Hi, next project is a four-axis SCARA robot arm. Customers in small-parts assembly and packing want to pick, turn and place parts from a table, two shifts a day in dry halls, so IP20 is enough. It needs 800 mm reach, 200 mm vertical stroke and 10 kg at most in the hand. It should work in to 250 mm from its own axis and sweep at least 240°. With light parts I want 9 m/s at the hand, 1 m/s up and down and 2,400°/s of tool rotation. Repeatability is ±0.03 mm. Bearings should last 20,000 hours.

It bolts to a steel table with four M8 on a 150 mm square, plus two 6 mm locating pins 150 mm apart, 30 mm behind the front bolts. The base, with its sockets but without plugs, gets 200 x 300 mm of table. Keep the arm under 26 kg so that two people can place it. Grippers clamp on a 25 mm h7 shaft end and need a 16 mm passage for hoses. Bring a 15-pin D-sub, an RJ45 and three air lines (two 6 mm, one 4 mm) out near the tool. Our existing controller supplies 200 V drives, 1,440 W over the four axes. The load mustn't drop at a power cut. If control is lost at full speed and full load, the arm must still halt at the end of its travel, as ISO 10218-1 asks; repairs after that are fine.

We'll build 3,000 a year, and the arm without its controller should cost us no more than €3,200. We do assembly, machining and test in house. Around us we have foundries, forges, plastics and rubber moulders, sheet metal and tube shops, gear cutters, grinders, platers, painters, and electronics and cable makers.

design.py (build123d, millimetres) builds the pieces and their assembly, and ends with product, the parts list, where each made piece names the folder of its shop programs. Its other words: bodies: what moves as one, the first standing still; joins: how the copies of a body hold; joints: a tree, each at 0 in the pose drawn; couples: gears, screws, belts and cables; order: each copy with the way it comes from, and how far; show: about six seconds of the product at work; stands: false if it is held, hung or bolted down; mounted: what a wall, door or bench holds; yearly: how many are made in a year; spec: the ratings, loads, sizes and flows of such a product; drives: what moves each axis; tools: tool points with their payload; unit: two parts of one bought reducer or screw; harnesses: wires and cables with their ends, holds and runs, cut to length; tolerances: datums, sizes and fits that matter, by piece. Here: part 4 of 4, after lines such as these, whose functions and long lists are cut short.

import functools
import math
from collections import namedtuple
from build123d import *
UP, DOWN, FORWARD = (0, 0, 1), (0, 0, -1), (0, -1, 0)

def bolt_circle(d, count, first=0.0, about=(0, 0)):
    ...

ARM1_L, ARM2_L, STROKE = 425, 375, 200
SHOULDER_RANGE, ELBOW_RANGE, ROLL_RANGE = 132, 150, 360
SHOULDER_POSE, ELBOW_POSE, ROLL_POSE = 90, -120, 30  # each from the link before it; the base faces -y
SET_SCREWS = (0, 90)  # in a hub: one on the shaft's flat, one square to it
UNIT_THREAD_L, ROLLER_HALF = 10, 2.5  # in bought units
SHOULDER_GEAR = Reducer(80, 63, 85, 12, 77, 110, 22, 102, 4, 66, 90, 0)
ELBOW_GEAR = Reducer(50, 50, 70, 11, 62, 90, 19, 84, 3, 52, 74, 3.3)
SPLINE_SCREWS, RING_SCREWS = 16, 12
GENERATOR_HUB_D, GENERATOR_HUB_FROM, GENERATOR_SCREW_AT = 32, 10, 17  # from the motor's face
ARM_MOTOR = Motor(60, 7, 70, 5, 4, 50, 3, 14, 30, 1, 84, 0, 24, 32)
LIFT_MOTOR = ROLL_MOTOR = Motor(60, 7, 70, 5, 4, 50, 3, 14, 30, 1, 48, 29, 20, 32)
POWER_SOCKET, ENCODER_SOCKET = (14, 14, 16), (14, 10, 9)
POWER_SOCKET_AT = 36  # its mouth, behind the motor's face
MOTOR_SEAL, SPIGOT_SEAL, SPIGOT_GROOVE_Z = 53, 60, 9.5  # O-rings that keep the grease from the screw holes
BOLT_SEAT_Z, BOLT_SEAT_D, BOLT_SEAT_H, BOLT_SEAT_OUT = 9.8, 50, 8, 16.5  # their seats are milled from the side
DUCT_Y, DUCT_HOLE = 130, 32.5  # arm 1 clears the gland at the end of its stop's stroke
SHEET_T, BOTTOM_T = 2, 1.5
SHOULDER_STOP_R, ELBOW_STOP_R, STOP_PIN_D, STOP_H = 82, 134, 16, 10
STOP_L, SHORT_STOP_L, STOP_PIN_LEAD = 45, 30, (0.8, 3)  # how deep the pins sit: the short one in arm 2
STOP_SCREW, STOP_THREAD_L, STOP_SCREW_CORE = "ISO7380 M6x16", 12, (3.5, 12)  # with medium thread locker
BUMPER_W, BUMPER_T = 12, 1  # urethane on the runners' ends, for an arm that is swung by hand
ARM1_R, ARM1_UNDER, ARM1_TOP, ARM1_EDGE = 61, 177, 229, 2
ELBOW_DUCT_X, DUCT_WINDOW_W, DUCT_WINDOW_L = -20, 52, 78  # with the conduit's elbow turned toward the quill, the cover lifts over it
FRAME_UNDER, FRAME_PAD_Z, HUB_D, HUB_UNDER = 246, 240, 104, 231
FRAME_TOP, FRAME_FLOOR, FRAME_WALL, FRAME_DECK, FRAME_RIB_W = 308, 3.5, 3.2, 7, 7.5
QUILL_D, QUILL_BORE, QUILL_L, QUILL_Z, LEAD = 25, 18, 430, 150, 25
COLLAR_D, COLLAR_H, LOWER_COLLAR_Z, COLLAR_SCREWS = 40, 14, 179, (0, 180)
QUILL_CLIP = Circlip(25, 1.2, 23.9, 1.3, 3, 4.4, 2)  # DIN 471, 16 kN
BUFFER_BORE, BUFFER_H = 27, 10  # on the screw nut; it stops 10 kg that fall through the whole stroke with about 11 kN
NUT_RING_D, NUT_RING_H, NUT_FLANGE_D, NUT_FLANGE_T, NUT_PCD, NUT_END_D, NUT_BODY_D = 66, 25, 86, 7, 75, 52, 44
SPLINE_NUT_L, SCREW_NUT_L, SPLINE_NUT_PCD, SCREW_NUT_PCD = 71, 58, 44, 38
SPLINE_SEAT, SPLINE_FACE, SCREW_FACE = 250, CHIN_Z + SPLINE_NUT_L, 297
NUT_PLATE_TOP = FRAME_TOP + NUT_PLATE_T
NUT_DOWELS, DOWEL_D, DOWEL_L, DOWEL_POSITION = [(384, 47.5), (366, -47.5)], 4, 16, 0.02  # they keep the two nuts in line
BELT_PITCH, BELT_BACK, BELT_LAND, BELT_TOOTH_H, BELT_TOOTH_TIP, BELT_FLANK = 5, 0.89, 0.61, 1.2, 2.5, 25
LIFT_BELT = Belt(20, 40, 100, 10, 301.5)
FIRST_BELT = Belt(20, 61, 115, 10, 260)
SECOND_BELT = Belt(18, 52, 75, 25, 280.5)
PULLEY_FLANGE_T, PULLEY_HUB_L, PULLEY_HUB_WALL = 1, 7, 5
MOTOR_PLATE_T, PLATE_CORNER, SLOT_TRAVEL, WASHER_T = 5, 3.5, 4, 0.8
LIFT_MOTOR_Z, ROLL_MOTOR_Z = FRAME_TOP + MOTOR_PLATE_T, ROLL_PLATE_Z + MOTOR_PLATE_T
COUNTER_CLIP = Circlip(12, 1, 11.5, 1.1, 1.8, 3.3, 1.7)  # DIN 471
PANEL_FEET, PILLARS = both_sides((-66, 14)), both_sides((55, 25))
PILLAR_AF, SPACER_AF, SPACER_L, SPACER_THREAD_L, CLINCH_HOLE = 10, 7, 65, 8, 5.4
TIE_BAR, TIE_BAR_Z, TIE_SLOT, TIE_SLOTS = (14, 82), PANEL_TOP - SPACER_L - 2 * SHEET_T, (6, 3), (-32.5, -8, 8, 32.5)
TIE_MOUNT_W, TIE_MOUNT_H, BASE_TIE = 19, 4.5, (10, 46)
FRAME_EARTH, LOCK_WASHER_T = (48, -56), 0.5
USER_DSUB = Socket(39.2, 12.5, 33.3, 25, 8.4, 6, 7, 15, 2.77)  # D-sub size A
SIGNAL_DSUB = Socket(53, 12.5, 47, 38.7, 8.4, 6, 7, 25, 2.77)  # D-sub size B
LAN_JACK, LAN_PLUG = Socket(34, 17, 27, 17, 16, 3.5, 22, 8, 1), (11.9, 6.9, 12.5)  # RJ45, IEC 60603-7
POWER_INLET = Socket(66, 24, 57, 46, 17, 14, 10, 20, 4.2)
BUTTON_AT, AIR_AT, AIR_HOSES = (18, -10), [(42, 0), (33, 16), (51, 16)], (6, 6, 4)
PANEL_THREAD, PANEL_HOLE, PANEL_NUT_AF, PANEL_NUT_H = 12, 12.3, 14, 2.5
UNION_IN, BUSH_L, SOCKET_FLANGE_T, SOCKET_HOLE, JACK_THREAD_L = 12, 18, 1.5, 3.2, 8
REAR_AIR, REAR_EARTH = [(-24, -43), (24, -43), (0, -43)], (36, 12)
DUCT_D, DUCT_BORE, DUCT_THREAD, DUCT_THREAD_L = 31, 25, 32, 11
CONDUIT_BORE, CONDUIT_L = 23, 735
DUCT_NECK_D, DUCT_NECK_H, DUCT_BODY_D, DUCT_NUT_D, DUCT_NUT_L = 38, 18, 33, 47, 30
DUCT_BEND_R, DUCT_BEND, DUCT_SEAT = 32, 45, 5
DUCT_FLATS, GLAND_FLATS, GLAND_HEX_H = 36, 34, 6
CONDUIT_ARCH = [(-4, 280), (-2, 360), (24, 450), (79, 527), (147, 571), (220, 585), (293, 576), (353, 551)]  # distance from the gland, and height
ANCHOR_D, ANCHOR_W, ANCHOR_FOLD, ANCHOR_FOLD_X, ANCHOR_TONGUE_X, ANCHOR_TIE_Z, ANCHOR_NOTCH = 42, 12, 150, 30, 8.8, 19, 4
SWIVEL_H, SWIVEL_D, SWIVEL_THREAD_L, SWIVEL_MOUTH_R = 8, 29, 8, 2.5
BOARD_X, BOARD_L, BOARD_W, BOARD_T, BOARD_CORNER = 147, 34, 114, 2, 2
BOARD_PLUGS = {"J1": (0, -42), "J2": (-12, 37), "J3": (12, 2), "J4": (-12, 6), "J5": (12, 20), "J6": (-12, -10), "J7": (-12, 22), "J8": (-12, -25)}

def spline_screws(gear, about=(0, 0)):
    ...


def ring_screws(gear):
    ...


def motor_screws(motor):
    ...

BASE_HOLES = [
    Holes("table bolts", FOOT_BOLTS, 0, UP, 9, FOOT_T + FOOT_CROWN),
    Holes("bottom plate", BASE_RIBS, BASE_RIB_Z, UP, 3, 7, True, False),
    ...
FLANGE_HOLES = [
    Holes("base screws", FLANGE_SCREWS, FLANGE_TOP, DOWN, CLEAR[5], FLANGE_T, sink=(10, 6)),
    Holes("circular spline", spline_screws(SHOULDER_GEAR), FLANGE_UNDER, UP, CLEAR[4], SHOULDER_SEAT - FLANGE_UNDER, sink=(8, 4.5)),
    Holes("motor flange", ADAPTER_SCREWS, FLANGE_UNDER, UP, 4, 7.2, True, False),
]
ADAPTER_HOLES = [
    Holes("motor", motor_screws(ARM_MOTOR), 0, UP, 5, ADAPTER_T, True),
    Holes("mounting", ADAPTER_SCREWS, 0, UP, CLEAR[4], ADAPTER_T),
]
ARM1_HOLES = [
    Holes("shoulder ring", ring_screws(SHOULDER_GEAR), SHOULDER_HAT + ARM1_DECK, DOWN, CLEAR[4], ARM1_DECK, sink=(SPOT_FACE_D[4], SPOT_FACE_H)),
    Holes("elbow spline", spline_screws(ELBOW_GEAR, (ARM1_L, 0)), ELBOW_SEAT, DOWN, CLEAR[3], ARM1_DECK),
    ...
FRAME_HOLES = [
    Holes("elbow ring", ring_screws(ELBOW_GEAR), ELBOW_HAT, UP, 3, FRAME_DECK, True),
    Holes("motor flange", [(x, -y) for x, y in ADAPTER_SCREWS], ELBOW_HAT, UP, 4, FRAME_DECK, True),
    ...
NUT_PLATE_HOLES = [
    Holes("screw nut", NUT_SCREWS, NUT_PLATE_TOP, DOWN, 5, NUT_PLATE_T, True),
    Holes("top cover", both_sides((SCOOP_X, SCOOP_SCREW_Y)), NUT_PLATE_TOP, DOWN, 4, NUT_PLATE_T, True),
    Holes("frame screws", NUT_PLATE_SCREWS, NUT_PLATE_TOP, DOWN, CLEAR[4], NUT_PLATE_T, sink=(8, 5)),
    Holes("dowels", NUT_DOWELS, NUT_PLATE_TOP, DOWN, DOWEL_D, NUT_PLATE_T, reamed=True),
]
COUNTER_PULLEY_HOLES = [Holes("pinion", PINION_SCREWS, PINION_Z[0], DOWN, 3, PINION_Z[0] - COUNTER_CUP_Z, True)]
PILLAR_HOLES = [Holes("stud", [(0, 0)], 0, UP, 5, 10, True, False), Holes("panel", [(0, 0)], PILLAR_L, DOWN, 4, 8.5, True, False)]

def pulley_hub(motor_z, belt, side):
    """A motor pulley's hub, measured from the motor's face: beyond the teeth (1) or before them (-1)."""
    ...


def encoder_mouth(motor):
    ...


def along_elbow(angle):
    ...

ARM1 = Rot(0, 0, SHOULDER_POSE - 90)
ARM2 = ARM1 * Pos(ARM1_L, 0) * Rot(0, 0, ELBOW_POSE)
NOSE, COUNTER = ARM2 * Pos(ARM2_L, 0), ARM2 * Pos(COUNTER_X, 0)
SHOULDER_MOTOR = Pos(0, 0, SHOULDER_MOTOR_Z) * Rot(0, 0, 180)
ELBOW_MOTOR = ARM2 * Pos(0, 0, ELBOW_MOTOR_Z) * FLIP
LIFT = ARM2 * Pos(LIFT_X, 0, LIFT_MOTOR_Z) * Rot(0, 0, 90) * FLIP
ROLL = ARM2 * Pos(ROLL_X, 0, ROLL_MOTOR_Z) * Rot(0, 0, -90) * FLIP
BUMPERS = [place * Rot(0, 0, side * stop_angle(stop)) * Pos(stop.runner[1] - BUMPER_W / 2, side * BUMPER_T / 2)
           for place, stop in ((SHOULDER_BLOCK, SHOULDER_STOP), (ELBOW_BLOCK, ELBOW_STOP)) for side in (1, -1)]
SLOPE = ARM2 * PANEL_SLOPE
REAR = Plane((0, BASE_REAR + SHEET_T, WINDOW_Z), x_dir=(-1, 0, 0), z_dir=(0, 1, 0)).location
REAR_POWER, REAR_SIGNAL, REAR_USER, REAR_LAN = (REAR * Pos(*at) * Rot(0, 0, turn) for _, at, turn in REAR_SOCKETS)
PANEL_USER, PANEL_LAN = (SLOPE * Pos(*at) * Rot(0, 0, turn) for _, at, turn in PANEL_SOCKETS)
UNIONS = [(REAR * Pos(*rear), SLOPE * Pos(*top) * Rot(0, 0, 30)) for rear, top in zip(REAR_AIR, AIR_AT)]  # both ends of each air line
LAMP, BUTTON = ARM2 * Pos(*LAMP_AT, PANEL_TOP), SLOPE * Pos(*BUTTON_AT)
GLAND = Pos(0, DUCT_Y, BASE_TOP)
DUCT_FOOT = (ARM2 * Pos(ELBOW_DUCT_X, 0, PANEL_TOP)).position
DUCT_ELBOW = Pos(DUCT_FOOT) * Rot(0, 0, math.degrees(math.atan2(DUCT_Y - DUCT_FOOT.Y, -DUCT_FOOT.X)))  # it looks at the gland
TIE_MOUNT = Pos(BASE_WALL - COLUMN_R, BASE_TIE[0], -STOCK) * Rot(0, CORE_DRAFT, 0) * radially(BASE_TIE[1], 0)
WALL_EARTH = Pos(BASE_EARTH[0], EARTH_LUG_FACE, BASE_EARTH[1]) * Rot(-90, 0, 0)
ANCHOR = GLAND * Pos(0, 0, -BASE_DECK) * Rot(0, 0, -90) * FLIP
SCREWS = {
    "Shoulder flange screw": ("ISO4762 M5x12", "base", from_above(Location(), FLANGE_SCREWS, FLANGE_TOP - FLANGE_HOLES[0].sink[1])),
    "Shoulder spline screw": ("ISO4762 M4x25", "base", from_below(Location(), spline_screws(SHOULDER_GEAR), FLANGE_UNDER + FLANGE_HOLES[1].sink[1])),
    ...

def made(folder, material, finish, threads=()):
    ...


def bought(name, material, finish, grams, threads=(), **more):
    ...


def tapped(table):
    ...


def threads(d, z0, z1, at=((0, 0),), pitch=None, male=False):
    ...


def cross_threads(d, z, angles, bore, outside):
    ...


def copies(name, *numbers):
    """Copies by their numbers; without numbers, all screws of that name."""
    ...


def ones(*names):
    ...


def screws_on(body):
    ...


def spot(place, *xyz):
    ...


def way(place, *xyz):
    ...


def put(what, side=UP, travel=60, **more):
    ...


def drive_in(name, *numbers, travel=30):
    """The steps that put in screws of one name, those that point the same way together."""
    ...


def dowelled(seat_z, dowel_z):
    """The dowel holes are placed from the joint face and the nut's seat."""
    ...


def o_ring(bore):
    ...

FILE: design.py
def reducer_pieces(joint, gear, size, rated, set_screw, grams):
    name = f"strain wave reducer, hat unit {size}, {gear.ratio} to 1, {rated} N m, with crossed roller bearing and lip seal"
    brim = gear.spline_h + gear.ring_h
    return {
        f"{joint} wave generator": bought(name, "alloy steel", "bright steel", grams[0], cross_threads(set_screw, GENERATOR_SCREW_AT, SET_SCREWS, ARM_MOTOR.shaft, GENERATOR_HUB_D)),
        f"{joint} circular spline": bought(name, "ductile iron", "blackened steel", grams[1]),
        f"{joint} bearing inner ring": bought(name, "bearing steel", "bright steel", grams[2], threads(gear.screw, gear.spline_h, gear.spline_h + UNIT_THREAD_L, spline_screws(gear))),
        f"{joint} bearing outer ring": bought(name, "bearing steel", "grey steel", grams[3], [] if gear.head_sink else threads(gear.screw, brim, brim - UNIT_THREAD_L, ring_screws(gear))),
        f"{joint} flexspline": bought(name, "alloy steel", "bright steel", grams[4]),
        f"{joint} lower O-ring": o_ring(gear.spline_seal),
        f"{joint} upper O-ring": o_ring(gear.hat_seal),
    }


def reducer_body(joint):
    return ones(*[f"{joint} {part}" for part in ("circular spline", "bearing inner ring", "bearing outer ring", "flexspline")])


def arm_motor_unit(joint, n, place):
    """Motor, adapter flange and wave generator are put together on the bench."""
    out = way(place, 0, 0, 1)
    return {"group": f"{joint.lower()} motor", "steps": [
        {"put": [f"Arm motor {part}-{n}" for part in ("stator", "rotor", "encoder")]},
        put(f"Motor O-ring-{n}", out), put(f"Motor flange-{n}", out), *drive_in(f"{joint} motor screw", travel=130), put(f"Spigot O-ring-{n}", out),
        put(f"{joint} wave generator-1", out), put(f"Brass pad-{n}", way(place, 0, 1, 0), 20), *drive_in(f"{joint} set screw")]}


def belt_motor_unit(axis):
    return {"group": f"{axis.lower()} motor", "steps": [
        {"put": ones(*[f"{axis} motor {part}" for part in ("stator", "rotor", "brake", "encoder")])},
        put(f"{axis} motor plate-1", DOWN), *drive_in(f"{axis} motor screw", travel=130), put(f"{axis} motor pulley-1", DOWN), *drive_in(f"{axis} set screw")]}


def stop_unit(joint, *bumpers):
    """A stop block takes its two bumpers on the bench."""
    return {"group": f"{joint.lower()} stop", "steps": [
        {"put": [f"{joint} stop block-1"]}, *[put(f"Stop bumper-{n}", way(BUMPERS[n - 1], 0, side, 0), 20) for n, side in zip(bumpers, (1, -1))]]}


def into_belt(motor, ahead):
    """A motor is lowered into its belt's slack loop, and drawn back until the belt is taut."""
    return {"put": [motor], "path": [[ahead * v for v in way(ARM2, 1, 0, 0)], [0, 0, 80]]}


def swing(shoulder, elbow):
    """A move of both arms, with the turns of the swivels that keep the conduit's two ends facing each other."""
    foot = Rot(0, 0, shoulder) * ARM2 * Rot(0, 0, elbow) * Pos(ELBOW_DUCT_X, 0)
    drawn, moved = ((place.inverse() * GLAND).position for place in (ARM2 * Pos(ELBOW_DUCT_X, 0), foot))
    turn = math.degrees(math.atan2(moved.Y, moved.X) - math.atan2(drawn.Y, drawn.X))
    arch = math.degrees(math.atan2(foot.position.X, DUCT_Y - foot.position.Y) - math.atan2(DUCT_FOOT.X, DUCT_Y - DUCT_FOOT.Y))
    return {"shoulder": shoulder, "elbow": elbow, "swivel": round((turn + 180) % 360 - 180), "base swivel": round(arch)}


def hinge(name, on, moves, place, z, **more):
    return {"name": name, "type": "hinge", "on": on, "moves": moves, "at": spot(place, 0, 0, z), "axis": list(UP), **more}


WHITE_PAINT, WHITE_PLASTIC, BLUE_PLASTIC = "#d9dadd paint", "#e9eaee plastic", "#1f2596 plastic"
ARM_SERVO = "AC servo motor 520 W 200 V, 1.66 N m, 6500 rpm, with shaft seal and battery-free absolute encoder"  # the elbow's top speed asks 6375 rpm
LIFT_SERVO = ROLL_SERVO = "AC servo motor 200 W 200 V, 0.64 N m, 6000 rpm, with battery-free absolute encoder and 24 V spring-applied brake 1.27 N m"
SCREW_SPLINE = "ball screw spline 25 x 25, hollow, 430 long, with both nuts in angular contact bearings, 8.9 kN; spline nut with ball retainers and a tapped flange"
PINION_BEARING = "deep groove ball bearing 6301-2Z, 12 x 37 x 12, 9.7 kN"
UNION = "push-in bulkhead union M12x1 for {} mm tube, 10 bar"
DSUB = "D-sub {} panel socket, solder cups"
SWIVEL = "ball-bearing swivel adapter M32x1.5 for conduit glands, with a rounded mouth"
SIGNAL_LAMP = "dome signal lamp M12x1, LED 24 V 0.5 W, orange, with leads"
SHOULDER_WASHERS, ELBOW_WASHERS = copies("Shoulder washer", *range(1, RING_SCREWS + 1)), copies("Elbow washer", *range(1, SPLINE_SCREWS + 1))
PANEL_BUSH = threads(PANEL_THREAD, 0, -UNION_IN, pitch=1, male=True)
DUCT_BUSH = threads(DUCT_THREAD, 0, -DUCT_THREAD_L, pitch=1.5, male=True)
GLAND_THREAD = threads(DUCT_THREAD, DUCT_NECK_H, DUCT_NECK_H - SWIVEL_THREAD_L, pitch=1.5, male=True)
BACK, INWARD, OFF_SLOPE, UNDER_SLOPE = way(REAR, 0, 0, 1), way(REAR, 0, 0, -1), way(SLOPE, 0, 0, 1), way(SLOPE, 0, 0, -1)


def circlip(size, grams):
    return bought(f"shaft circlip DIN 471 {size.shaft} x {size.thickness}, groove {size.groove_d} x {size.groove_w}", "spring steel", "blackened spring steel", grams, flexible=True)


def stop_pin(depth, grams):
    return bought(f"hardened dowel pin {STOP_PIN_D} m6 x {depth + STOP_H}, DIN 6325, 60 HRC, blackened", "hardened shaft steel", "blackened steel", grams)


def timing_belt(belt):
    length = belt.teeth * BELT_PITCH
    return bought(f"timing belt AT5, {belt.width} wide, endless, {length} long, {belt.teeth} teeth, steel cords", "TPU", "black rubber", round(length * belt.width * 0.0034), flexible=True)


def motor_pulley(motor, motor_z, belt, side, grams):
    return bought(f"timing pulley AT5, zero backlash, {belt.small} teeth, {belt.width} mm belt, bore {motor.shaft}", "aluminium 6061", "aluminium", grams,
                  cross_threads(4, sum(pulley_hub(motor_z, belt, side)) / 2, SET_SCREWS, motor.shaft, motor.shaft + 2 * PULLEY_HUB_WALL))


# ---------------------------------------------------------------- wiring


def in_arm(*points):
    return [spot(ARM2, *point) for point in points]


def wire_end(on, by, place, at, out, row=(1, 0, 0), **more):
    return {"on": on, "by": by, "at": spot(place, *at), "out": way(place, *out), "row": way(place, *row), **more}


def power_end(on, place, motor, **more):
    return wire_end(on, "Mini-Fit 2x2", place, (motor.frame / 2 + POWER_SOCKET[0] / 2, 0, -POWER_SOCKET_AT), DOWN, keyed="by length: only one way of plugging reaches all the motors", **more)


def encoder_end(on, place, motor, **more):
    return wire_end(on, "JST PH 4", place, encoder_mouth(motor), FORWARD, keyed="all encoders share one bus and pin order", **more)


def contacts(on, by, place, socket):
    return wire_end(on, by, place, (0, 0, -socket.depth), DOWN, pitch=socket.pin_pitch / 2)


def pair_halves(side, *names):
    """Halves of plug pairs: those of the arm's harness (1), or those of a socket's lead (-1)."""
    return {name: {"by": by, "at": spot(place, 0, 0, 0), "out": way(place, 0, 0, side), "row": way(place, 1, 0, 0), "mates": f"{lead if side > 0 else 'Arm harness'}.{name}", **more}
            for name, (lead, by, place, more) in PLUG_PAIRS.items() if name in names}


def board_plug(reference):
    return {"board": "Gyro board-1", "ref": reference, "keyed": "by series and pin count; all encoders share one bus and pin order"}


def over_plug(reference, z):
    return BOARD_X + BOARD_PLUGS[reference][0], BOARD_PLUGS[reference][1], z


def bar_tie(y, d):
    return {"tie": "Tie bar-1", "at": spot(ARM2, PILLARS[0][0], y, TIE_BAR_Z + SHEET_T + d / 2), "along": way(ARM2, 1, 0, 0)}


def spacer_tie(d):
    x, y = PILLARS[0]
    return {"tie": "Panel spacer-1", "at": spot(ARM2, x, y - (SPACER_AF + d) / 2, TIE_BAR_Z + SPACER_L / 3), "along": list(DOWN)}


def mount_tie(d):
    return {"tie": "Tie mount-1", "at": spot(TIE_MOUNT, 0, 0, TIE_MOUNT_H + d / 2), "along": way(TIE_MOUNT, 1, 0, 0)}


def motor_cores(axis, first, last):
    """A motor's four wires, from one pin on at their start and from another at their end."""
    amps = MOTOR_WIRES[axis][1]
    cores = zip(("U", "V", "W", "PE"), ("brown", "black", "grey", "green-yellow"), (amps, amps, amps, 0))
    return [[f"{axis.upper()}_{net}" if load else net, str(first + k), str(last + k), colour, load] for k, (net, colour, load) in enumerate(cores)]


def motor_cable(axis, start, first_pin):
    return {"kind": f"4x{MOTOR_WIRES[axis][0]} screened robot cable 600 V", "from": start, "to": axis, "cores": motor_cores(axis, first_pin, 1)}


def pin_to_pin(signals):
    return [[net, str(pin), str(pin), colour, amps] for pin, (net, colour, amps) in enumerate(signals, 1)]


def singles(start, end, size, cores):
    """Single wires between two ends."""
    return [[net, f"{start}.{first}", f"{end}.{last}", f"{size} {colour}", amps] for net, first, last, colour, amps in cores]

def board_lead(name, after, reference, end, via, wires, **holds):
    """Twisted wires from a unit in arm 2 to its plug on the board."""
    return {"name": name, "after": after, "ends": {"unit": end, "board": board_plug(reference)}, "holds": holds,
            "runs": [{"via": ["unit", *via, *in_arm(over_plug(reference, FRAME_TOP + 28)), "board"], "cover": "twisted"}],
            "wires": [[net, f"unit.{pin}", f"board.{pin}", f"AWG26 {colour}", amps] for pin, (net, colour, amps) in enumerate(wires, 1)]}


BUS = [("+5V", "red", 0.11), ("GND", "black", 0.11), ("BUS_A", "blue", 0.02), ("BUS_B", "violet", 0.02)]
DATA_LINES = [("5V_IN", "red", 0.35), ("GND", "black", 0.35), *BUS[2:], ("GYRO_A", "green", 0.02), ("GYRO_B", "orange", 0.02)]
ARM_SIGNALS = [*DATA_LINES, ("+24V", "brown", 0.66), ("BRAKE_RETURN", "white", 0.64), ("LIFT_BRAKE", "yellow", 0.32), ("ROLL_BRAKE", "grey", 0.32), ("LAMP", "pink", 0.02)]
DIN_47100 = "white brown green yellow grey pink blue red black violet grey-pink red-blue white-green brown-green white-yellow".split()
USER_LINES = [(f"USER_{pin}", colour, 0.5) for pin, colour in enumerate(DIN_47100, 1)]
MOTOR_WIRES = {"shoulder": (0.5, 3.2), "elbow": (0.5, 3.2), "lift": (0.25, 1.6), "roll": (0.25, 1.6)}  # mm2 and amps
MOTOR_PINS = [("elbow", "elbow power", 5, 1), ("lift", "quill power", 9, 1), ("roll", "quill power", 13, 5)]  # its plug pair, and its first pin in the socket and in the pair
FINE_WIRE = "PTFE flex 600 V"  # fine-stranded and thin-walled, to slide and twist in the conduit
EARTH_WIRE = f"0.75 mm2 {FINE_WIRE} green-yellow"
CONDUIT = Pos(0, DUCT_Y) * Rot(0, 0, math.degrees(math.atan2(DUCT_FOOT.Y - DUCT_Y, DUCT_FOOT.X)))
ELBOW_MOUTH = DUCT_ELBOW * along_elbow(DUCT_BEND)
IN_BASE = {"after": "@connector plate"}

# The sockets are wired on the bench. The arm's harness plugs into their leads, with slack to draw the connector plate 100 mm off the base.
PLUG_PAIRS = {
    "elbow power": ("Power lead", "Mini-Fit 2x3", Pos(42, 106, 47), IN_BASE),
    "quill power": ("Power lead", "Micro-Fit 2x4", Pos(46, 82, 46), IN_BASE),
    "signal": ("Signal lead", "DF11 2x6", Pos(-40, 84, 46), IN_BASE),
    "user in": ("User inlet lead", "DF11 2x8", Pos(-42, 112, 42), IN_BASE),
    "user out": ("User panel lead", "DF11 2x8", ARM2 * Pos(138, 34, 379) * Rot(90, -90, 0), {"body": "arm 2", "after": "Panel screw-1"}),
}
ARM_HARNESS = {
    "name": "Arm harness", "after": "Panel screw-1",
    "ends": {
        **pair_halves(1, *PLUG_PAIRS),
        "lan in": wire_end("Network socket-1", "RJ45", REAR_LAN, (0, 0, -LAN_JACK.depth), DOWN, **IN_BASE),
        "elbow": power_end("Arm motor stator-2", ELBOW_MOTOR, ARM_MOTOR),
        "lift": power_end("Lift motor stator-1", LIFT, LIFT_MOTOR),
        "roll": power_end("Roll motor stator-1", ROLL, ROLL_MOTOR),
        "board": board_plug("J1"),
        "lan out": wire_end("Network socket-2", "RJ45", PANEL_LAN, (0, 0, -LAN_JACK.depth), DOWN),
        "arm earth": wire_end("Arm earth screw-1", "ring M4", ARM2, (*FRAME_EARTH, FRAME_TOP), (-1, 0.5, 0), UP),
        **{f"air {n} {side}": wire_end(f"Air union {hose}-{2 * (n == 2) + k}", "fitting", place, (0, 0, -UNION_IN), DOWN, **(IN_BASE if k == 1 else {}))
           for n, (hose, places) in enumerate(zip(AIR_HOSES, UNIONS), 1) for k, (side, place) in enumerate(zip(("in", "out"), places), 1)},
    },
    "holds": {
        # Both fittings grip the conduit only; the wires pass loose through them, and two ties hold them, each over a turn of silicone sheet
        "gland": {"by": "Conduit gland-1", "at": spot(GLAND, 0, 0, DUCT_NECK_H + GLAND_HEX_H + DUCT_NUT_L / 2), "along": list(UP), "after": "Conduit elbow-1"},
        "bend": {"by": "Conduit elbow-1", "at": spot(ELBOW_MOUTH, 0, 0, DUCT_NUT_L / 2), "along": way(ELBOW_MOUTH, *DOWN), "after": "Conduit elbow-1"},
        "base fan": {"tie": "Harness anchor-1", "at": spot(ANCHOR, 0, 0, ANCHOR_TIE_Z), "along": list(UP), "after": "Conduit elbow-1"},
        "arm fan": bar_tie(0, 16.2), "elbow tie": bar_tie(-37.5, 5),
    },
    "runs": [
        {"via": ["gland", CONDUIT_L, *[spot(CONDUIT, s, 0, z) for s, z in CONDUIT_ARCH], "bend"], "cover": f"conduit {CONDUIT_BORE}"},
        ["base fan", 64, "gland"], ["bend", 175, *in_arm((ELBOW_DUCT_X, 0, 443), (-6, 0, 405)), "arm fan"],
        *[["base fan", length, pair] for pair, length in (("elbow power", 101), ("quill power", 115), ("signal", 115), ("user in", 110))],
        ["base fan", 215, [6, 112, 85], [16, 75, 66], [24, 58, 92], "lan in"],
        *[["base fan", 190, [-x / 2, 100, 105], [-x, 78, 68], f"air {n} in"] for n, (x, _) in enumerate(REAR_AIR, 1)],
        {"via": ["arm fan", 75, *in_arm((80, -19, 391)), "elbow tie"], "cover": "sleeve"},
        {"via": ["elbow tie", 92, *in_arm((37, -24, 375), (37, -3, 345)), "elbow"], "cover": "sleeve"},
        ["elbow tie", 111, *in_arm((28, -42, 365), (18, -43, 322)), "arm earth"],
        *[["arm fan", length, f"air {n} out"] for n, length in enumerate((84, 80, 95), 1)],
        ["arm fan", 94, "user out"],
        {"via": ["arm fan", 187, *in_arm((125, 24, 396), (175, 38, 396)), "lift"], "cover": "sleeve"},
        {"via": ["arm fan", 115, *in_arm((85, -22, 391), (94, -37, 362)), "roll"], "cover": "sleeve"},
        ["arm fan", 150, *in_arm((120, -32, 385), over_plug("J1", FRAME_TOP + 32)), "board"],
        ["arm fan", 130, *in_arm((110, -19, 383), (135, -17, 362)), "lan out"],
    ],
    "wires": [
        ["PE", "elbow power.5", "arm earth.1", EARTH_WIRE],
        *[wire for axis, pair, _, pin in MOTOR_PINS for wire in singles(pair, axis, f"{MOTOR_WIRES[axis][0]} mm2 {FINE_WIRE}", motor_cores(axis, pin, 1))],
        *singles("signal", "board", f"AWG26 {FINE_WIRE}", pin_to_pin(ARM_SIGNALS)[len(DATA_LINES):]),
    ],
    "cables": [
        {"kind": "6x0.14 screened PTFE robot cable, twisted pairs", "from": "signal", "to": "board", "cores": pin_to_pin(DATA_LINES)},
        {"kind": "16x0.08 screened PTFE robot cable, twisted pairs", "from": "user in", "to": "user out", "cores": pin_to_pin(USER_LINES)},
        {"kind": "Cat6 robot cable", "d": 4, "from": "lan in", "to": "lan out"},
        *[{"kind": f"PU hose {hose}x{bore}", "d": hose, "from": f"air {n} in", "to": f"air {n} out"} for n, (hose, bore) in enumerate(zip(AIR_HOSES, (4, 4, 2.5)), 1)],
    ],
}
SOCKET_LEADS = [
    {"name": "Power lead", "after": "Earth nut-1",
     "ends": {"socket": contacts("Power socket-1", "ferrule", REAR_POWER, POWER_INLET), **pair_halves(-1, "elbow power", "quill power"),
              "shoulder": power_end("Arm motor stator-1", SHOULDER_MOTOR, ARM_MOTOR, **IN_BASE),
              "plate earth": wire_end("Plate earth screw-1", "ring M4", REAR, (*REAR_EARTH, -SHEET_T), (0, -1, 0), DOWN),
              "base earth": wire_end("Base earth screw-1", "ring M4", WALL_EARTH, (0, 0, 0), (0, 1, 0), UP, after="Base earth screw-1")},
     "holds": {"wall tie": {**mount_tie(6.4), **IN_BASE}},
     "runs": [["socket", 120, [20, 120, 55], [40, 128, 22], "elbow power"],
              ["socket", 145, [12, 110, 55], [14, 100, 22], [35, 82, 16], "quill power"],
              ["socket", 300, [12, 95, 52], [34, 40, 24], [30, -15, 13], [-12, -26, 11], "wall tie", 67, "shoulder"],
              ["socket", 80, [-24, 132, 56], "plate earth"],
              ["socket", 150, [-10, 112, 62], [-30, 100, 70], [-37, 135, 95], "base earth"]],
     "wires": [*[wire for axis, pair, first, last in MOTOR_PINS for wire in singles("socket", pair, f"{MOTOR_WIRES[axis][0]} mm2 600 V", motor_cores(axis, first, last))],
               ["PE", "socket.17", "plate earth.1", EARTH_WIRE], ["PE", "socket.18", "elbow power.5", EARTH_WIRE], ["PE", "socket.19", "base earth.1", EARTH_WIRE]],
     "cables": [motor_cable("shoulder", "socket", 1)]},
    {"name": "Signal lead", "after": "Earth nut-1",
     "ends": {"socket": contacts("Signal socket-1", "solder", REAR_SIGNAL, SIGNAL_DSUB), **pair_halves(-1, "signal"),
              "encoder": encoder_end("Arm motor encoder-1", SHOULDER_MOTOR, ARM_MOTOR, **IN_BASE)},
     "runs": [{"via": ["socket", 160, [-12, 115, 80], [-14, 95, 24], "signal"], "cover": "twisted"},
              ["socket", 230, [30, 115, 92], [46, 60, 110], [30, 60, 75], "encoder"]],
     "wires": singles("socket", "signal", "AWG26", pin_to_pin(ARM_SIGNALS)),
     "cables": [{"kind": "4x0.14 screened robot cable, twisted pairs", "from": "socket", "to": "encoder",
                 "cores": [[f"SHOULDER_{net}", str(13 + pin), str(pin), colour, amps] for pin, (net, colour, amps) in enumerate(BUS, 1)]}]},
    *[{"name": PLUG_PAIRS[pair][0], "after": after, "ends": {"socket": contacts(f"User socket-{n}", "solder", place, USER_DSUB), **pair_halves(-1, pair)},
       "runs": [{"via": ["socket", *via, pair], "cover": "twisted"}], "wires": singles("socket", pair, "AWG26", pin_to_pin(USER_LINES))}
      for n, pair, place, after, via in ((1, "user in", REAR_USER, "Earth nut-1", [150, [-36, 125, 100], [-44, 138, 35]]),
                                         (2, "user out", PANEL_USER, "Socket nut-9", [70]))],
]
BRAKE_LEADS = (14, -LIFT_MOTOR.frame / 2, -LIFT_MOTOR.stator_l - 22)  # where they leave a motor
BOARD_LEADS = [
    board_lead("Elbow encoder lead", "Panel spacer-1", "J2", encoder_end("Arm motor encoder-2", ELBOW_MOTOR, ARM_MOTOR),
               [70, *in_arm((18, 46, 374)), "tie", 120, *in_arm((95, 42, 368))], BUS, tie=bar_tie(37.5, 2.6)),
    board_lead("Lift encoder lead", "Board screw-1", "J3", encoder_end("Lift motor encoder-1", LIFT, LIFT_MOTOR), [92, *in_arm((155, 0, 385))], BUS),
    board_lead("Roll encoder lead", "Board screw-1", "J4", encoder_end("Roll motor encoder-1", ROLL, ROLL_MOTOR), [65, *in_arm((141, 2, 358))], BUS),
    board_lead("Lift brake lead", "Board screw-1", "J5", wire_end("Lift motor brake-1", "lead", LIFT, BRAKE_LEADS, FORWARD),
               [75], [("+24V", "brown", 0.32), ("LIFT_BRAKE", "yellow", 0.32)]),
    board_lead("Roll brake lead", "Board screw-1", "J6", wire_end("Roll motor brake-1", "lead", ROLL, BRAKE_LEADS, FORWARD),
               [42], [("+24V", "brown", 0.32), ("ROLL_BRAKE", "grey", 0.32)]),
    board_lead("Lamp lead", "Panel screw-1", "J7", wire_end("Lamp-1", "lead", LAMP, (0, 0, -BUSH_L), DOWN), [45, "tie", 148, *in_arm((80, 44, 392), (112, 48, 375), (128, 28, 350))],
               [("+24V", "brown", 0.02), ("LAMP", "pink", 0.02)], tie=spacer_tie(2.2)),
    board_lead("Button lead", "Panel screw-1", "J8", wire_end("Brake release button-1", "lead", BUTTON, (0, 0, -BUSH_L), DOWN), [145, *in_arm((98, -30, 410), (112, -47, 375), (128, -30, 350))],
               [("RELEASE", "orange", 0.64), ("BRAKE_RETURN", "white", 0.64)]),
]

product = {
    "name": "SCARA robot arm, four axes, 800 mm reach, 10 kg",
    "yearly": 3000,
    "pieces": {
        "Base": made("base", "aluminium A380", WHITE_PAINT, tapped(BASE_HOLES)),
        "Bottom plate": made("bottom_plate", "steel DC01", "zinc steel"),
        "Connector plate": made("connector_plate", "steel DC01", "zinc steel"),
        "Shoulder flange": made("shoulder_flange", "steel C45", "nickel", tapped(FLANGE_HOLES)),
        "Motor flange": made("motor_flange", "aluminium 6061-T6", "aluminium", tapped(ADAPTER_HOLES)),
        "Arm 1": made("arm_1", "aluminium A380", WHITE_PAINT, tapped(ARM1_HOLES)),
        "Arm cap": made("arm_cap", "ABS", WHITE_PLASTIC),
        "Arm 2 frame": made("arm_2_frame", "aluminium A380", "#6f7174 paint", tapped(FRAME_HOLES)),
        "Top cover": made("top_cover", "PC-ABS V0", WHITE_PLASTIC),
        "Bottom cover": made("bottom_cover", "PC-ABS V0", BLUE_PLASTIC),
        "Nut plate": made("nut_plate", "aluminium 6061-T6", "aluminium", tapped(NUT_PLATE_HOLES)),
        "Lift motor plate": made("lift_motor_plate", "mild steel S235", "zinc steel", threads(LIFT_MOTOR.screw, 0, MOTOR_PLATE_T, motor_screws(LIFT_MOTOR))),
        "Roll motor plate": made("roll_motor_plate", "mild steel S235", "zinc steel", threads(ROLL_MOTOR.screw, 0, MOTOR_PLATE_T, motor_screws(ROLL_MOTOR))),
        "Spline pulley": made("spline_pulley", "aluminium 6061-T6", "aluminium"),
        "Screw pulley": made("screw_pulley", "aluminium 6061-T6", "aluminium"),
        "Counter pulley": made("counter_pulley", "aluminium 6061-T6", "aluminium", tapped(COUNTER_PULLEY_HOLES)),
        "Countershaft": made("countershaft", "steel C45", "blackened steel"),
        "Countershaft housing": made("countershaft_housing", "aluminium 6061-T6", "aluminium"),
        "Bearing spacer": made("bearing_spacer", "free-cutting steel 11SMnPb30", "blackened steel"),
        "Belt guide": made("belt_guide", "steel DC01", "zinc steel"),
        "Stop collar": made("stop_collar", "free-cutting steel 11SMnPb30", "nickel", cross_threads(5, COLLAR_H / 2, COLLAR_SCREWS, QUILL_D, COLLAR_D)),
        "Shoulder stop block": made("shoulder_stop_block", "mild steel S235", "zinc steel"),
        "Elbow stop block": made("elbow_stop_block", "mild steel S235", "zinc steel"),
        "User panel": made("user_panel", "steel DC01", WHITE_PAINT),
        "Panel pillar": made("panel_pillar", "free-cutting steel 11SMnPb30", "zinc steel", tapped(PILLAR_HOLES)),
        "Tie bar": made("tie_bar", "steel DC01", "zinc steel"),
        "Harness anchor": made("harness_anchor", "steel DC01", "zinc steel"),
        "Gyro board": made("gyro_board", "FR4", "green"),
        **reducer_pieces("Shoulder", SHOULDER_GEAR, 25, 63, 5, (210, 190, 330, 510, 90)),
        **reducer_pieces("Elbow", ELBOW_GEAR, 20, 25, 4, (220, 130, 230, 290, 65)),
        "Motor O-ring": o_ring(MOTOR_SEAL),
        "Spigot O-ring": o_ring(SPIGOT_SEAL),
        "Arm motor stator": bought(ARM_SERVO, "electrical steel", "black paint", 1150),
        "Arm motor rotor": bought(ARM_SERVO, "steel", "bright steel", 440),
        "Arm motor encoder": bought(ARM_SERVO, "PBT", "black plastic", 80),
        "Lift motor stator": bought(LIFT_SERVO, "electrical steel", "black paint", 520),
        "Lift motor rotor": bought(LIFT_SERVO, "steel", "bright steel", 250),
        "Lift motor brake": bought(LIFT_SERVO, "steel", "grey steel", 380),
        "Lift motor encoder": bought(LIFT_SERVO, "PBT", "black plastic", 70),
        "Roll motor stator": bought(ROLL_SERVO, "electrical steel", "black paint", 520),
        "Roll motor rotor": bought(ROLL_SERVO, "steel", "bright steel", 250),
        "Roll motor brake": bought(ROLL_SERVO, "steel", "grey steel", 380),
        "Roll motor encoder": bought(ROLL_SERVO, "PBT", "black plastic", 70),
        "Quill": bought(SCREW_SPLINE, "hardened shaft steel", "bright steel", 760),
        "Spline nut": bought(SCREW_SPLINE, "bearing steel", "grey steel", 500, threads(5, SPLINE_FACE, SPLINE_FACE - UNIT_THREAD_L, bolt_circle(SPLINE_NUT_PCD, 6))),
        "Spline nut bearing": bought(SCREW_SPLINE, "bearing steel", "bright steel", 250, threads(5, SPLINE_SEAT, SPLINE_SEAT + NUT_FLANGE_T, bolt_circle(NUT_PCD, 6))),
        "Ball screw nut": bought(SCREW_SPLINE, "bearing steel", "grey steel", 410, threads(6, SCREW_FACE, SCREW_FACE + UNIT_THREAD_L, bolt_circle(SCREW_NUT_PCD, 6))),
        "Screw nut bearing": bought(SCREW_SPLINE, "bearing steel", "bright steel", 250),
        "Lift motor pulley": motor_pulley(LIFT_MOTOR, LIFT_MOTOR_Z, LIFT_BELT, 1, 27),
        "Roll motor pulley": motor_pulley(ROLL_MOTOR, ROLL_MOTOR_Z, FIRST_BELT, -1, 27),
        "Lift belt": timing_belt(LIFT_BELT),
        "First roll belt": timing_belt(FIRST_BELT),
        "Second roll belt": timing_belt(SECOND_BELT),
        "Countershaft bearing outer ring": {"bought": "BEARING 6201"},
        "Countershaft bearing inner ring": {"bought": "BEARING 6201"},
        "Pinion bearing outer ring": bought(PINION_BEARING, "bearing steel", "bright steel", 45),
        "Pinion bearing inner ring": bought(PINION_BEARING, "bearing steel", "bright steel", 15),
        "Shoulder washer": bought("hardened plain washer ISO 7089, 4.3 x 9 x 0.8, 300 HV", "alloy steel", "blackened steel", 0.3),
        "Elbow washer": bought("hardened plain washer ISO 7089, 3.2 x 7 x 0.5, 300 HV", "alloy steel", "blackened steel", 0.12),
        "Brass pad": bought("brass pressure pad 3.2 x 2 for set screws", "brass", "brass", 0.14),
        "Shim ring": bought("shim ring DIN 988 12 x 18 x 1", "steel", "bright steel", 1.1),
        "Circlip": circlip(COUNTER_CLIP, 0.5),
        "Quill circlip": circlip(QUILL_CLIP, 1.9),
        "Lift buffer": bought(f"urethane buffer washer {NUT_BODY_D} x {BUFFER_BORE} x {BUFFER_H}, 80 Shore A", "TPU", "black rubber", 11),
        "Earth lock washer": bought("serrated lock washer DIN 6798 A 4.3", "spring steel", "zinc steel", 0.15),
        "Table bolt": bought("socket head cap screw M8 x 25, class 12.9, into the user's steel table", "alloy steel", "blackened steel", 15, threads(8, 0, -BOLT_SEAT_Z, male=True)),
        "Cover washer": {"bought": "ISO7089 M4"},
        "Dowel pin": {"bought": f"ISO2338 {DOWEL_D}x{DOWEL_L}"},
        "Diamond pin": bought(f"diamond locating pin {DOWEL_D} x {DOWEL_L}, press-fit shank r6, hardened", "hardened shaft steel", "bright steel", 1.3),
        "Slot washer": {"bought": "ISO7089 M4"},
        "Stop pin": stop_pin(STOP_L, 86),
        "Short stop pin": stop_pin(SHORT_STOP_L, 62),
        "Stop screw": {"bought": STOP_SCREW, "finish": "blackened steel"},
        "Stop bumper": bought(f"self-adhesive urethane bumper pad {BUMPER_W} x {STOP_H} x {BUMPER_T}, 55 Shore D", "TPU", "black rubber", 0.15),
        "Conduit gland": bought(f"straight snap-in conduit gland M32x1.5 for conduit NW 23, {DUCT_NECK_D} across", "PA6", "black plastic", 22, GLAND_THREAD),
        "Conduit elbow": bought("45 degree conduit gland M32x1.5 for conduit NW 23", "PA6", "black plastic", 45, GLAND_THREAD),
        "Swivel body": bought(SWIVEL, "PA6", "black plastic", 14, DUCT_BUSH),
        "Swivel ring": bought(SWIVEL, "PA6", "black plastic", 10, threads(DUCT_THREAD, DUCT_NECK_H, DUCT_NECK_H - SWIVEL_THREAD_L - 0.5, pitch=1.5)),
        "Conduit lock nut": bought("hex lock nut M32x1.5, 36 across flats, 4 high", "brass", "nickel", 12, threads(DUCT_THREAD, 0, 4, pitch=1.5)),
        "Panel nut": bought(f"hex lock nut M12x1, {PANEL_NUT_AF} across flats, {PANEL_NUT_H} high", "brass", "nickel", 1.4, threads(PANEL_THREAD, 0, PANEL_NUT_H, pitch=1)),
        "Panel spacer": bought(f"hexagon spacer M4 x {SPACER_L}, male and female", "steel", "zinc steel", 21,
                               threads(4, 0, -SPACER_THREAD_L, male=True) + threads(4, SPACER_L, SPACER_L - SPACER_THREAD_L)),
        "Tie mount": bought("self-adhesive cable tie mount 19 x 19", "PA6", "white plastic", 0.8),
        "Clinch nut": {"bought": "CLINCH M4"},
        "Power socket": bought("rectangular panel inlet, 20 shrouded male crimp pins, earth pins first, for a plug with two jack screws, 250 V 10 A", "PBT", "black plastic", 30),
        "Signal socket": bought(DSUB.format(SIGNAL_DSUB.pins), "steel", "nickel", 9.5),
        "Signal socket insulator": bought(DSUB.format(SIGNAL_DSUB.pins), "PBT", "black plastic", 2.5),
        "User socket": bought(DSUB.format(USER_DSUB.pins), "steel", "nickel", 6.5),
        "User socket insulator": bought(DSUB.format(USER_DSUB.pins), "PBT", "black plastic", 1.5),
        "Network socket": bought("RJ45 panel coupler, screened, Cat5e", "PBT", "dark grey plastic", 10),
        "Jack post": bought(f"D-sub jack post M3 x {JACK_THREAD_L}, 5 high", "brass", "nickel", 1, threads(3, 0, -JACK_THREAD_L, male=True)),
        "Socket nut": {"bought": "ISO4032 M3"},
        "Earth nut": {"bought": "ISO4032 M4"},
        "Air union 6": bought(UNION.format(6), "brass", "grey steel", 20, PANEL_BUSH),
        "Grey release ring": bought(UNION.format(6), "acetal", "grey plastic", 0.4),
        "Blue release ring": bought(UNION.format(6), "acetal", "#3c4cc8 plastic", 0.4),
        "Air union 4": bought(UNION.format(4), "brass", "grey steel", 18, PANEL_BUSH),
        "Small release ring": bought(UNION.format(4), "acetal", "#3c4cc8 plastic", 0.3),
        "Lamp": bought(SIGNAL_LAMP, "PC", "white plastic", 9, PANEL_BUSH),
        "Lamp lens": bought(SIGNAL_LAMP, "PC", "#e8703a plastic", 3),
        "Brake release button": bought("sealed push button M12x1, momentary, 24 V 2 A, with leads", "stainless steel", "dark grey plastic", 9, PANEL_BUSH),
        **{name: {"bought": standard, **({} if "7380" in standard else {"finish": "blackened steel"})} for name, (standard, _, _) in SCREWS.items()},
        **{name: {"bought": SCREWS[name][0], "finish": "zinc steel"} for name in ("Bottom cover screw", "Top cover screw", "Panel screw")},
    },
    "bodies": {name: members + screws_on(name) for name, members in {
        "base": ones("Base"),
        "arm 1": ones("Arm 1", "Shoulder flexspline", "Shoulder bearing outer ring", "Shoulder upper O-ring", "Elbow circular spline", "Elbow bearing inner ring", "Elbow lower O-ring")
        + copies("Arm cap", 1, 2) + ones("Elbow stop block") + copies("Stop pin", 3, 4, 5) + copies("Stop screw", 3) + copies("Stop bumper", 3, 4) + SHOULDER_WASHERS + ELBOW_WASHERS,
        "arm 2": ones("Arm 2 frame", "Top cover", "Bottom cover", "Elbow flexspline", "Elbow bearing outer ring", "Elbow upper O-ring", "Spline nut bearing", "Screw nut bearing",
                      "Nut plate", "Lift belt", "First roll belt", "Second roll belt", "Countershaft housing", "Gyro board", "Tie bar", "User panel", "Swivel body", "Lamp", "Lamp lens",
                      "Brake release button", *[f"{axis} motor {part}" for axis in ("Lift", "Roll") for part in ("plate", "stator", "brake", "encoder")])
        + [f"{name}-2" for name in ("Motor flange", "Motor O-ring", "Spigot O-ring", "Arm motor stator", "Arm motor encoder", "Conduit lock nut", "User socket", "User socket insulator",
                                    "Network socket", "Air union 4", "Grey release ring", "Blue release ring", "Small release ring", "Earth lock washer")]
        + ones("Short stop pin", "Countershaft bearing outer ring", "Pinion bearing outer ring") + copies("Slot washer", *range(1, 13)) + copies("Panel pillar", 1, 2)
        + copies("Panel spacer", 1, 2) + copies("Clinch nut", 1, 2, 3, 4) + copies("Jack post", 5, 6) + copies("Air union 6", 2, 4) + copies("Panel nut", 4, 5, 6, 7, 8)
        + copies("Socket nut", 9, 10, 11, 12) + copies("Earth lock washer", 4, 5) + ones("Dowel pin", "Diamond pin") + copies("Cover washer", 1, 2),
        "spline nut": ones("Spline nut", "Spline pulley"),
        "quill": ones("Quill") + copies("Quill circlip", 1, 2) + copies("Stop collar", 1, 2),
        "screw nut": ones("Ball screw nut", "Screw pulley", "Lift buffer"),
        "countershaft": ones("Countershaft", "Counter pulley", "Shim ring", "Bearing spacer", "Circlip", "Belt guide", "Countershaft bearing inner ring", "Pinion bearing inner ring"),
        "shoulder rotor": ones("Arm motor rotor", "Shoulder wave generator", "Brass pad"),
        "elbow rotor": ["Arm motor rotor-2", "Elbow wave generator-1", "Brass pad-2"],
        "lift rotor": ones("Lift motor rotor", "Lift motor pulley"),
        "roll rotor": ones("Roll motor rotor", "Roll motor pulley"),
        "conduit elbow": ones("Swivel ring", "Conduit elbow"),
        "conduit gland": ["Swivel ring-2", "Conduit gland-1"],
    }.items()},
    "joins": [
        ["Tie mount-1", "Base-1", "glue"], ["Lift buffer-1", "Ball screw nut-1", "glue"],
        *[[f"Stop bumper-{n}", "Shoulder stop block-1", "glue"] for n in (1, 2)],
        *[[f"Stop bumper-{n}", "Elbow stop block-1", "glue"] for n in (3, 4)],
        *[[f"Stop pin-{n}", "Base-1", "press"] for n in (1, 2)],
        *[[f"Stop pin-{n}", "Arm 1-1", "press"] for n in (3, 4, 5)],
        *[[pin, "Arm 2 frame-1", "press"] for pin in ones("Dowel pin", "Diamond pin", "Short stop pin")],
        *[[f"Clinch nut-{n}", "User panel-1", "press"] for n in (1, 2, 3, 4)],
        *[[f"Clinch nut-{n}", "Harness anchor-1", "press"] for n in (5, 6)],
        *[[f"{name} bearing inner ring-1", "Countershaft-1", "press"] for name in ("Countershaft", "Pinion")],
    ],
    "joints": [
        hinge("shoulder", "base", "arm 1", ARM1, ARM1_UNDER + SHOULDER_GEAR.ring_h, range=[-SHOULDER_RANGE - SHOULDER_POSE, SHOULDER_RANGE - SHOULDER_POSE]),
        hinge("elbow", "arm 1", "arm 2", ARM2, FRAME_UNDER, range=[-ELBOW_RANGE - ELBOW_POSE, ELBOW_RANGE - ELBOW_POSE]),
        hinge("roll", "arm 2", "spline nut", NOSE, SPLINE_SEAT, range=[-ROLL_RANGE - ROLL_POSE, ROLL_RANGE - ROLL_POSE]),
        {"name": "lift", "type": "slide", "on": "spline nut", "moves": "quill", "at": spot(NOSE, 0, 0, SPLINE_SEAT), "axis": list(UP), "range": [-STROKE, 0]},
        hinge("shoulder rotor", "base", "shoulder rotor", SHOULDER_MOTOR, 0),
        hinge("elbow rotor", "arm 2", "elbow rotor", ELBOW_MOTOR, 0),
        hinge("screw nut", "arm 2", "screw nut", NOSE, NUT_PLATE_TOP),
        hinge("lift rotor", "arm 2", "lift rotor", LIFT, 0),
        hinge("countershaft", "arm 2", "countershaft", COUNTER, FRAME_PAD_Z),
        hinge("roll rotor", "arm 2", "roll rotor", ROLL, 0),
        hinge("swivel", "arm 2", "conduit elbow", DUCT_ELBOW, SWIVEL_H / 2, slack=True),  # it turns freely, and the conduit keeps it facing the base
        hinge("base swivel", "base", "conduit gland", GLAND, SWIVEL_H / 2, slack=True),  # it follows the conduit's arch, 120 degrees each way
    ],
    "couples": [
        {"follows": "shoulder rotor", "drive": "shoulder", "ratio": -SHOULDER_GEAR.ratio, "between": ones("Shoulder wave generator", "Shoulder flexspline"), "unit": True},
        # The elbow's motor rides on the flexspline's side, so it makes one turn more.
        {"follows": "elbow rotor", "drive": "elbow", "ratio": -ELBOW_GEAR.ratio - 1, "between": ones("Elbow wave generator", "Elbow flexspline"), "unit": True},
        # The screw nut also turns one to one with roll, or the quill would screw itself up and down
        {"follows": "screw nut", "drive": "lift", "ratio": -360 / LEAD, "between": ones("Ball screw nut", "Quill"), "unit": True},
        {"follows": "lift rotor", "drive": "screw nut", "between": ones("Lift motor pulley", "Screw pulley"), "belt": "Lift belt-1"},
        {"follows": "countershaft", "drive": "roll", "between": ones("Countershaft", "Spline pulley"), "belt": "Second roll belt-1"},
        {"follows": "roll rotor", "drive": "countershaft", "between": ones("Roll motor pulley", "Counter pulley"), "belt": "First roll belt-1"},
    ],
    # Shoulder and elbow are rated by their reducers; lift by its motor and roll by its amplifier's setting, at 90 % efficiency.
    "drives": [
        {"joint": "shoulder", "by": ["Arm motor stator-1", "Arm motor rotor-1"], "rated": 63, "peak": 137, "speed": 400},
        {"joint": "elbow", "by": ["Arm motor stator-2", "Arm motor rotor-2"], "rated": 25, "peak": 56, "speed": 750},
        {"joint": "lift", "by": ones("Lift motor stator", "Lift motor rotor"), "rated": 280, "peak": 830, "speed": 1100, "brake": True, "with": "roll"},
        {"joint": "roll", "by": ones("Roll motor stator", "Roll motor rotor"), "rated": 4.5, "peak": 13.5, "speed": 2700, "brake": True},
    ],
    "tools": [{"on": "Quill-1", "at": spot(NOSE, 0, 0, QUILL_Z), "payload_kg": 10}],

    # Rails, all from the controller's cabinet, whose two-channel stop circuit cuts the amplifiers and lets the brakes fall:
    #   200 V phases from four servo amplifiers with overload trips, by the power socket: shoulder and elbow 3.2 A at most, lift and roll 1.6 A (4.8 peak), four wires each
    #     The amplifiers guard the reducers: at 0.52 N m an ampere and 75 % efficiency, the shoulder's is set to 2 A and 4.4 A peak, and the elbow's to 1.25 A and 2.8 A.
    #     The roll's guards the belts: at 0.4 N m an ampere it is set to 1.45 A and 4.35 A.
    #     An emergency stop is of category 1: they brake at those peaks to rest, and are then cut. At a power cut they short the phases through resistors.
    #   5 V, 0.5 A, by the signal socket: the shoulder's encoder on a cable of its own; by the board, the other three encoders on one RS-485 pair
    #     at 4 Mbit/s (60 us for all three, in a 125 us current loop), and the gyro on a pair of its own at 1 Mbit/s
    #   24 V, 0.66 A, by the signal socket and the board: lift brake, roll brake and lamp, each on a low-side output; the button frees both brakes
    # All data and user lines are screened from the motors' wires. The shoulder's motor cable has its screen on its earth core;
    # the other screens go by their pair's last pin to the socket's shell. Their tails aren't listed
    "harnesses": [ARM_HARNESS, *SOCKET_LEADS, *BOARD_LEADS],
    "order": [
        {"put": ["Base-1"]}, put(copies("Stop pin", 1, 2)),
        arm_motor_unit("Shoulder", 1, SHOULDER_MOTOR),
        {"group": "shoulder", "steps": [
            {"put": reducer_body("Shoulder")}, put("Shoulder lower O-ring-1", DOWN), put("Shoulder flange-1", DOWN), *drive_in("Shoulder spline screw"),
            put("@shoulder motor", DOWN), *drive_in("Shoulder adapter screw", travel=130)]},
        put("@shoulder", UP, 150), *drive_in("Shoulder flange screw", travel=60),
        {"group": "anchor", "steps": [{"put": ["Harness anchor-1"]}, put(copies("Clinch nut", 5, 6), DOWN), put("Conduit lock nut-1", BACK)]},
        put("@anchor", DOWN, 170), *drive_in("Anchor screw"),
        put(["Swivel body-2", "Swivel ring-2"]), put("Conduit gland-1"),  # the nut is held through the rear window while the swivel is screwed in
        stop_unit("Shoulder", 1, 2), put("@shoulder stop"), put(copies("Stop screw", 1, 2)),
        {"group": "countershaft", "steps": [
            {"put": ["Countershaft-1"]}, put("Counter pulley-1", DOWN), put("Shim ring-1", DOWN), put(ones("Pinion bearing outer ring", "Pinion bearing inner ring"), DOWN)]},
        # The quill unit is built on the bench, and is fitted and changed whole. The ball nut never leaves the shaft; the spline nut,
        # whose balls are retained, takes its pulley and slides back over the plain tool end, mark to mark.
        {"group": "spline nut", "steps": [
            {"put": ones("Spline nut", "Spline nut bearing")}, put("Spline pulley-1"), *drive_in("Spline pulley screw", travel=60), put("Second roll belt-1")]},
        {"group": "quill unit", "steps": [
            {"put": ones("Quill", "Ball screw nut", "Screw nut bearing")}, put("Lift buffer-1", UP, 230), put("Nut plate-1", DOWN, 180), *drive_in("Screw bearing screw", travel=60),
            put("Screw pulley-1", DOWN, 170), *drive_in("Screw pulley screw"), put("Lift belt-1", DOWN, 170), put("@spline nut", DOWN, 150)]},
        # Grease keeps each O-ring in the reducer's groove.
        {"group": "elbow reducer", "steps": [{"put": reducer_body("Elbow")}, put("Elbow upper O-ring-1"), put("Elbow lower O-ring-1", DOWN)]},
        belt_motor_unit("Roll"), belt_motor_unit("Lift"), arm_motor_unit("Elbow", 2, ELBOW_MOTOR),
        {"group": "arm 2", "steps": [
            {"put": ["Arm 2 frame-1"]}, put(ones("Dowel pin", "Diamond pin")), put("Short stop pin-1", DOWN), put("@elbow reducer", DOWN), *drive_in("Elbow ring screw", travel=45),
            put("Countershaft housing-1", DOWN), put(copies("Slot washer", 9, 10, 11, 12), DOWN), *drive_in("Countershaft housing screw"),
            put("@countershaft", UP, 100), put("Bearing spacer-1", DOWN), put(ones("Countershaft bearing outer ring", "Countershaft bearing inner ring"), DOWN), put("Circlip-1", DOWN),
            put("First roll belt-1"), into_belt("@roll motor", 5), put(copies("Slot washer", 1, 2, 3, 4), UP, 130), *drive_in("Roll plate screw", travel=130),
            put("@quill unit", UP, 240), *drive_in("Nut plate screw", travel=60), *drive_in("Spline bearing screw", travel=60), put("Belt guide-1"), *drive_in("Belt guide screw", travel=60),
            into_belt("@lift motor", 5), put(copies("Slot washer", 5, 6, 7, 8), UP, 110), *drive_in("Lift plate screw", travel=120),
            put("Gyro board-1", UP, 110), *drive_in("Board screw"), put("Earth lock washer-2"), *drive_in("Arm earth screw")]},
        {"group": "arm 1", "steps": [{"put": ["Arm 1-1"]}, put("Stop pin-5", DOWN), put(copies("Stop pin", 3, 4))]},
        put("Shoulder upper O-ring-1"), put("@arm 1"), put(SHOULDER_WASHERS), *drive_in("Shoulder ring screw"),
        stop_unit("Elbow", 3, 4), put("@elbow stop"), put("Stop screw-3"),
        put("@arm 2", UP, 100), put(ELBOW_WASHERS, DOWN), *drive_in("Elbow spline screw", travel=70),
        put("@elbow motor", UP, 100), *drive_in("Elbow adapter screw", travel=130),
        put("Arm cap-1"), put("Arm cap-2", DOWN), *drive_in("Arm cap screw"),
        *drive_in("Pillar stud", travel=130), put(copies("Panel pillar", 1, 2), UP, 130), put("Tie bar-1"), put(copies("Panel spacer", 1, 2)),
        put("Tie mount-1", way(TIE_MOUNT, *UP), 20),
        {"group": "user panel", "steps": [
            {"put": ["User panel-1"]}, put(copies("Clinch nut", 1, 2), DOWN), put(copies("Clinch nut", 3, 4), UNDER_SLOPE),
            put(ones("Swivel body", "Swivel ring")), put("Conduit lock nut-2", DOWN),
            put(["User socket-2", "User socket insulator-2"], OFF_SLOPE), put(["Network socket-2", "Brake release button-1"], OFF_SLOPE), put(ones("Lamp", "Lamp lens")),
            put(["Air union 6-2", "Grey release ring-2"], OFF_SLOPE), put(["Air union 6-4", "Blue release ring-2"], OFF_SLOPE), put(["Air union 4-2", "Small release ring-2"], OFF_SLOPE),
            put(copies("Panel nut", 4, 5, 6, 8), UNDER_SLOPE), put("Panel nut-7", DOWN), put(copies("Jack post", 5, 6), OFF_SLOPE), *drive_in("Panel socket screw"),
            put(copies("Socket nut", 9, 10, 11, 12), UNDER_SLOPE)]},
        put("@user panel", UP, 160), put(copies("Earth lock washer", 4, 5)), *drive_in("Panel screw"),
        # Cover, elbow and conduit go over the harness's tail, whose plugs pass them one after another.
        put("Top cover-1", UP, 350), *drive_in("Top cover screw"), put(copies("Cover washer", 1, 2), UP, 80), *drive_in("Scoop screw", travel=80), put("Conduit elbow-1"),
        {"group": "connector plate", "steps": [
            {"put": ["Connector plate-1"]}, put(ones("Power socket", "Network socket"), BACK), *[put(ones(name, f"{name} insulator"), BACK) for name in ("Signal socket", "User socket")],
            put(ones("Air union 6", "Grey release ring"), BACK), put(["Air union 6-3", "Blue release ring-1"], BACK), put(ones("Air union 4", "Small release ring"), BACK),
            put(copies("Panel nut", 1, 2, 3), INWARD), put(copies("Jack post", 1, 2, 3, 4, 7, 8), BACK), *drive_in("Rear socket screw"), put(copies("Socket nut", *range(1, 9)), INWARD),
            *drive_in("Plate earth screw"), put("Earth lock washer-1", INWARD), put("Earth nut-1", INWARD)]},
        put("Earth lock washer-3", BACK), *drive_in("Base earth screw", travel=60),
        put("@connector plate", BACK, 100), *drive_in("Connector plate screw"),
        put("Bottom plate-1", DOWN), *drive_in("Bottom plate screw"),
        put("Bottom cover-1", DOWN, 100), *drive_in("Bottom cover screw"),
        put("Stop collar-1", DOWN), put("Stop collar-2"), put("Quill circlip-1"), put("Quill circlip-2", DOWN), *drive_in("Collar set screw"),
        put(copies("Table bolt", 1, 2, 3, 4), UP, 30),
    ],
    "show": [
        {"move": swing(-15, 65), "seconds": 0.8},
        {"move": {"lift": -145}, "seconds": 0.5},
        {"move": {"lift": -20}, "seconds": 0.5},
        {"move": {**swing(-105, 45), "roll": 180}, "seconds": 1.4},
        {"move": {"lift": -145}, "seconds": 0.5},
        {"move": {"roll": 90}, "seconds": 0.4},
        {"move": {"lift": 0}, "seconds": 0.5},
        {"move": {**swing(0, 0), "roll": 0}, "seconds": 1.4},
    ],
    "tolerances": {"Arm 2 frame": dowelled(SPLINE_SEAT - 2, FRAME_TOP - DOWEL_D), "Nut plate": dowelled(NUT_PLATE_TOP - 2, FRAME_TOP + DOWEL_D)},
    "stands": False,
    "mounted": ["Base-1", *copies("Table bolt", 1, 2, 3, 4)],
    "spec": {"grams": 23000, "volts": 200, "watts": 1440, "ip": 20, "mates": [["Base-1", "holes 150"]]},
}
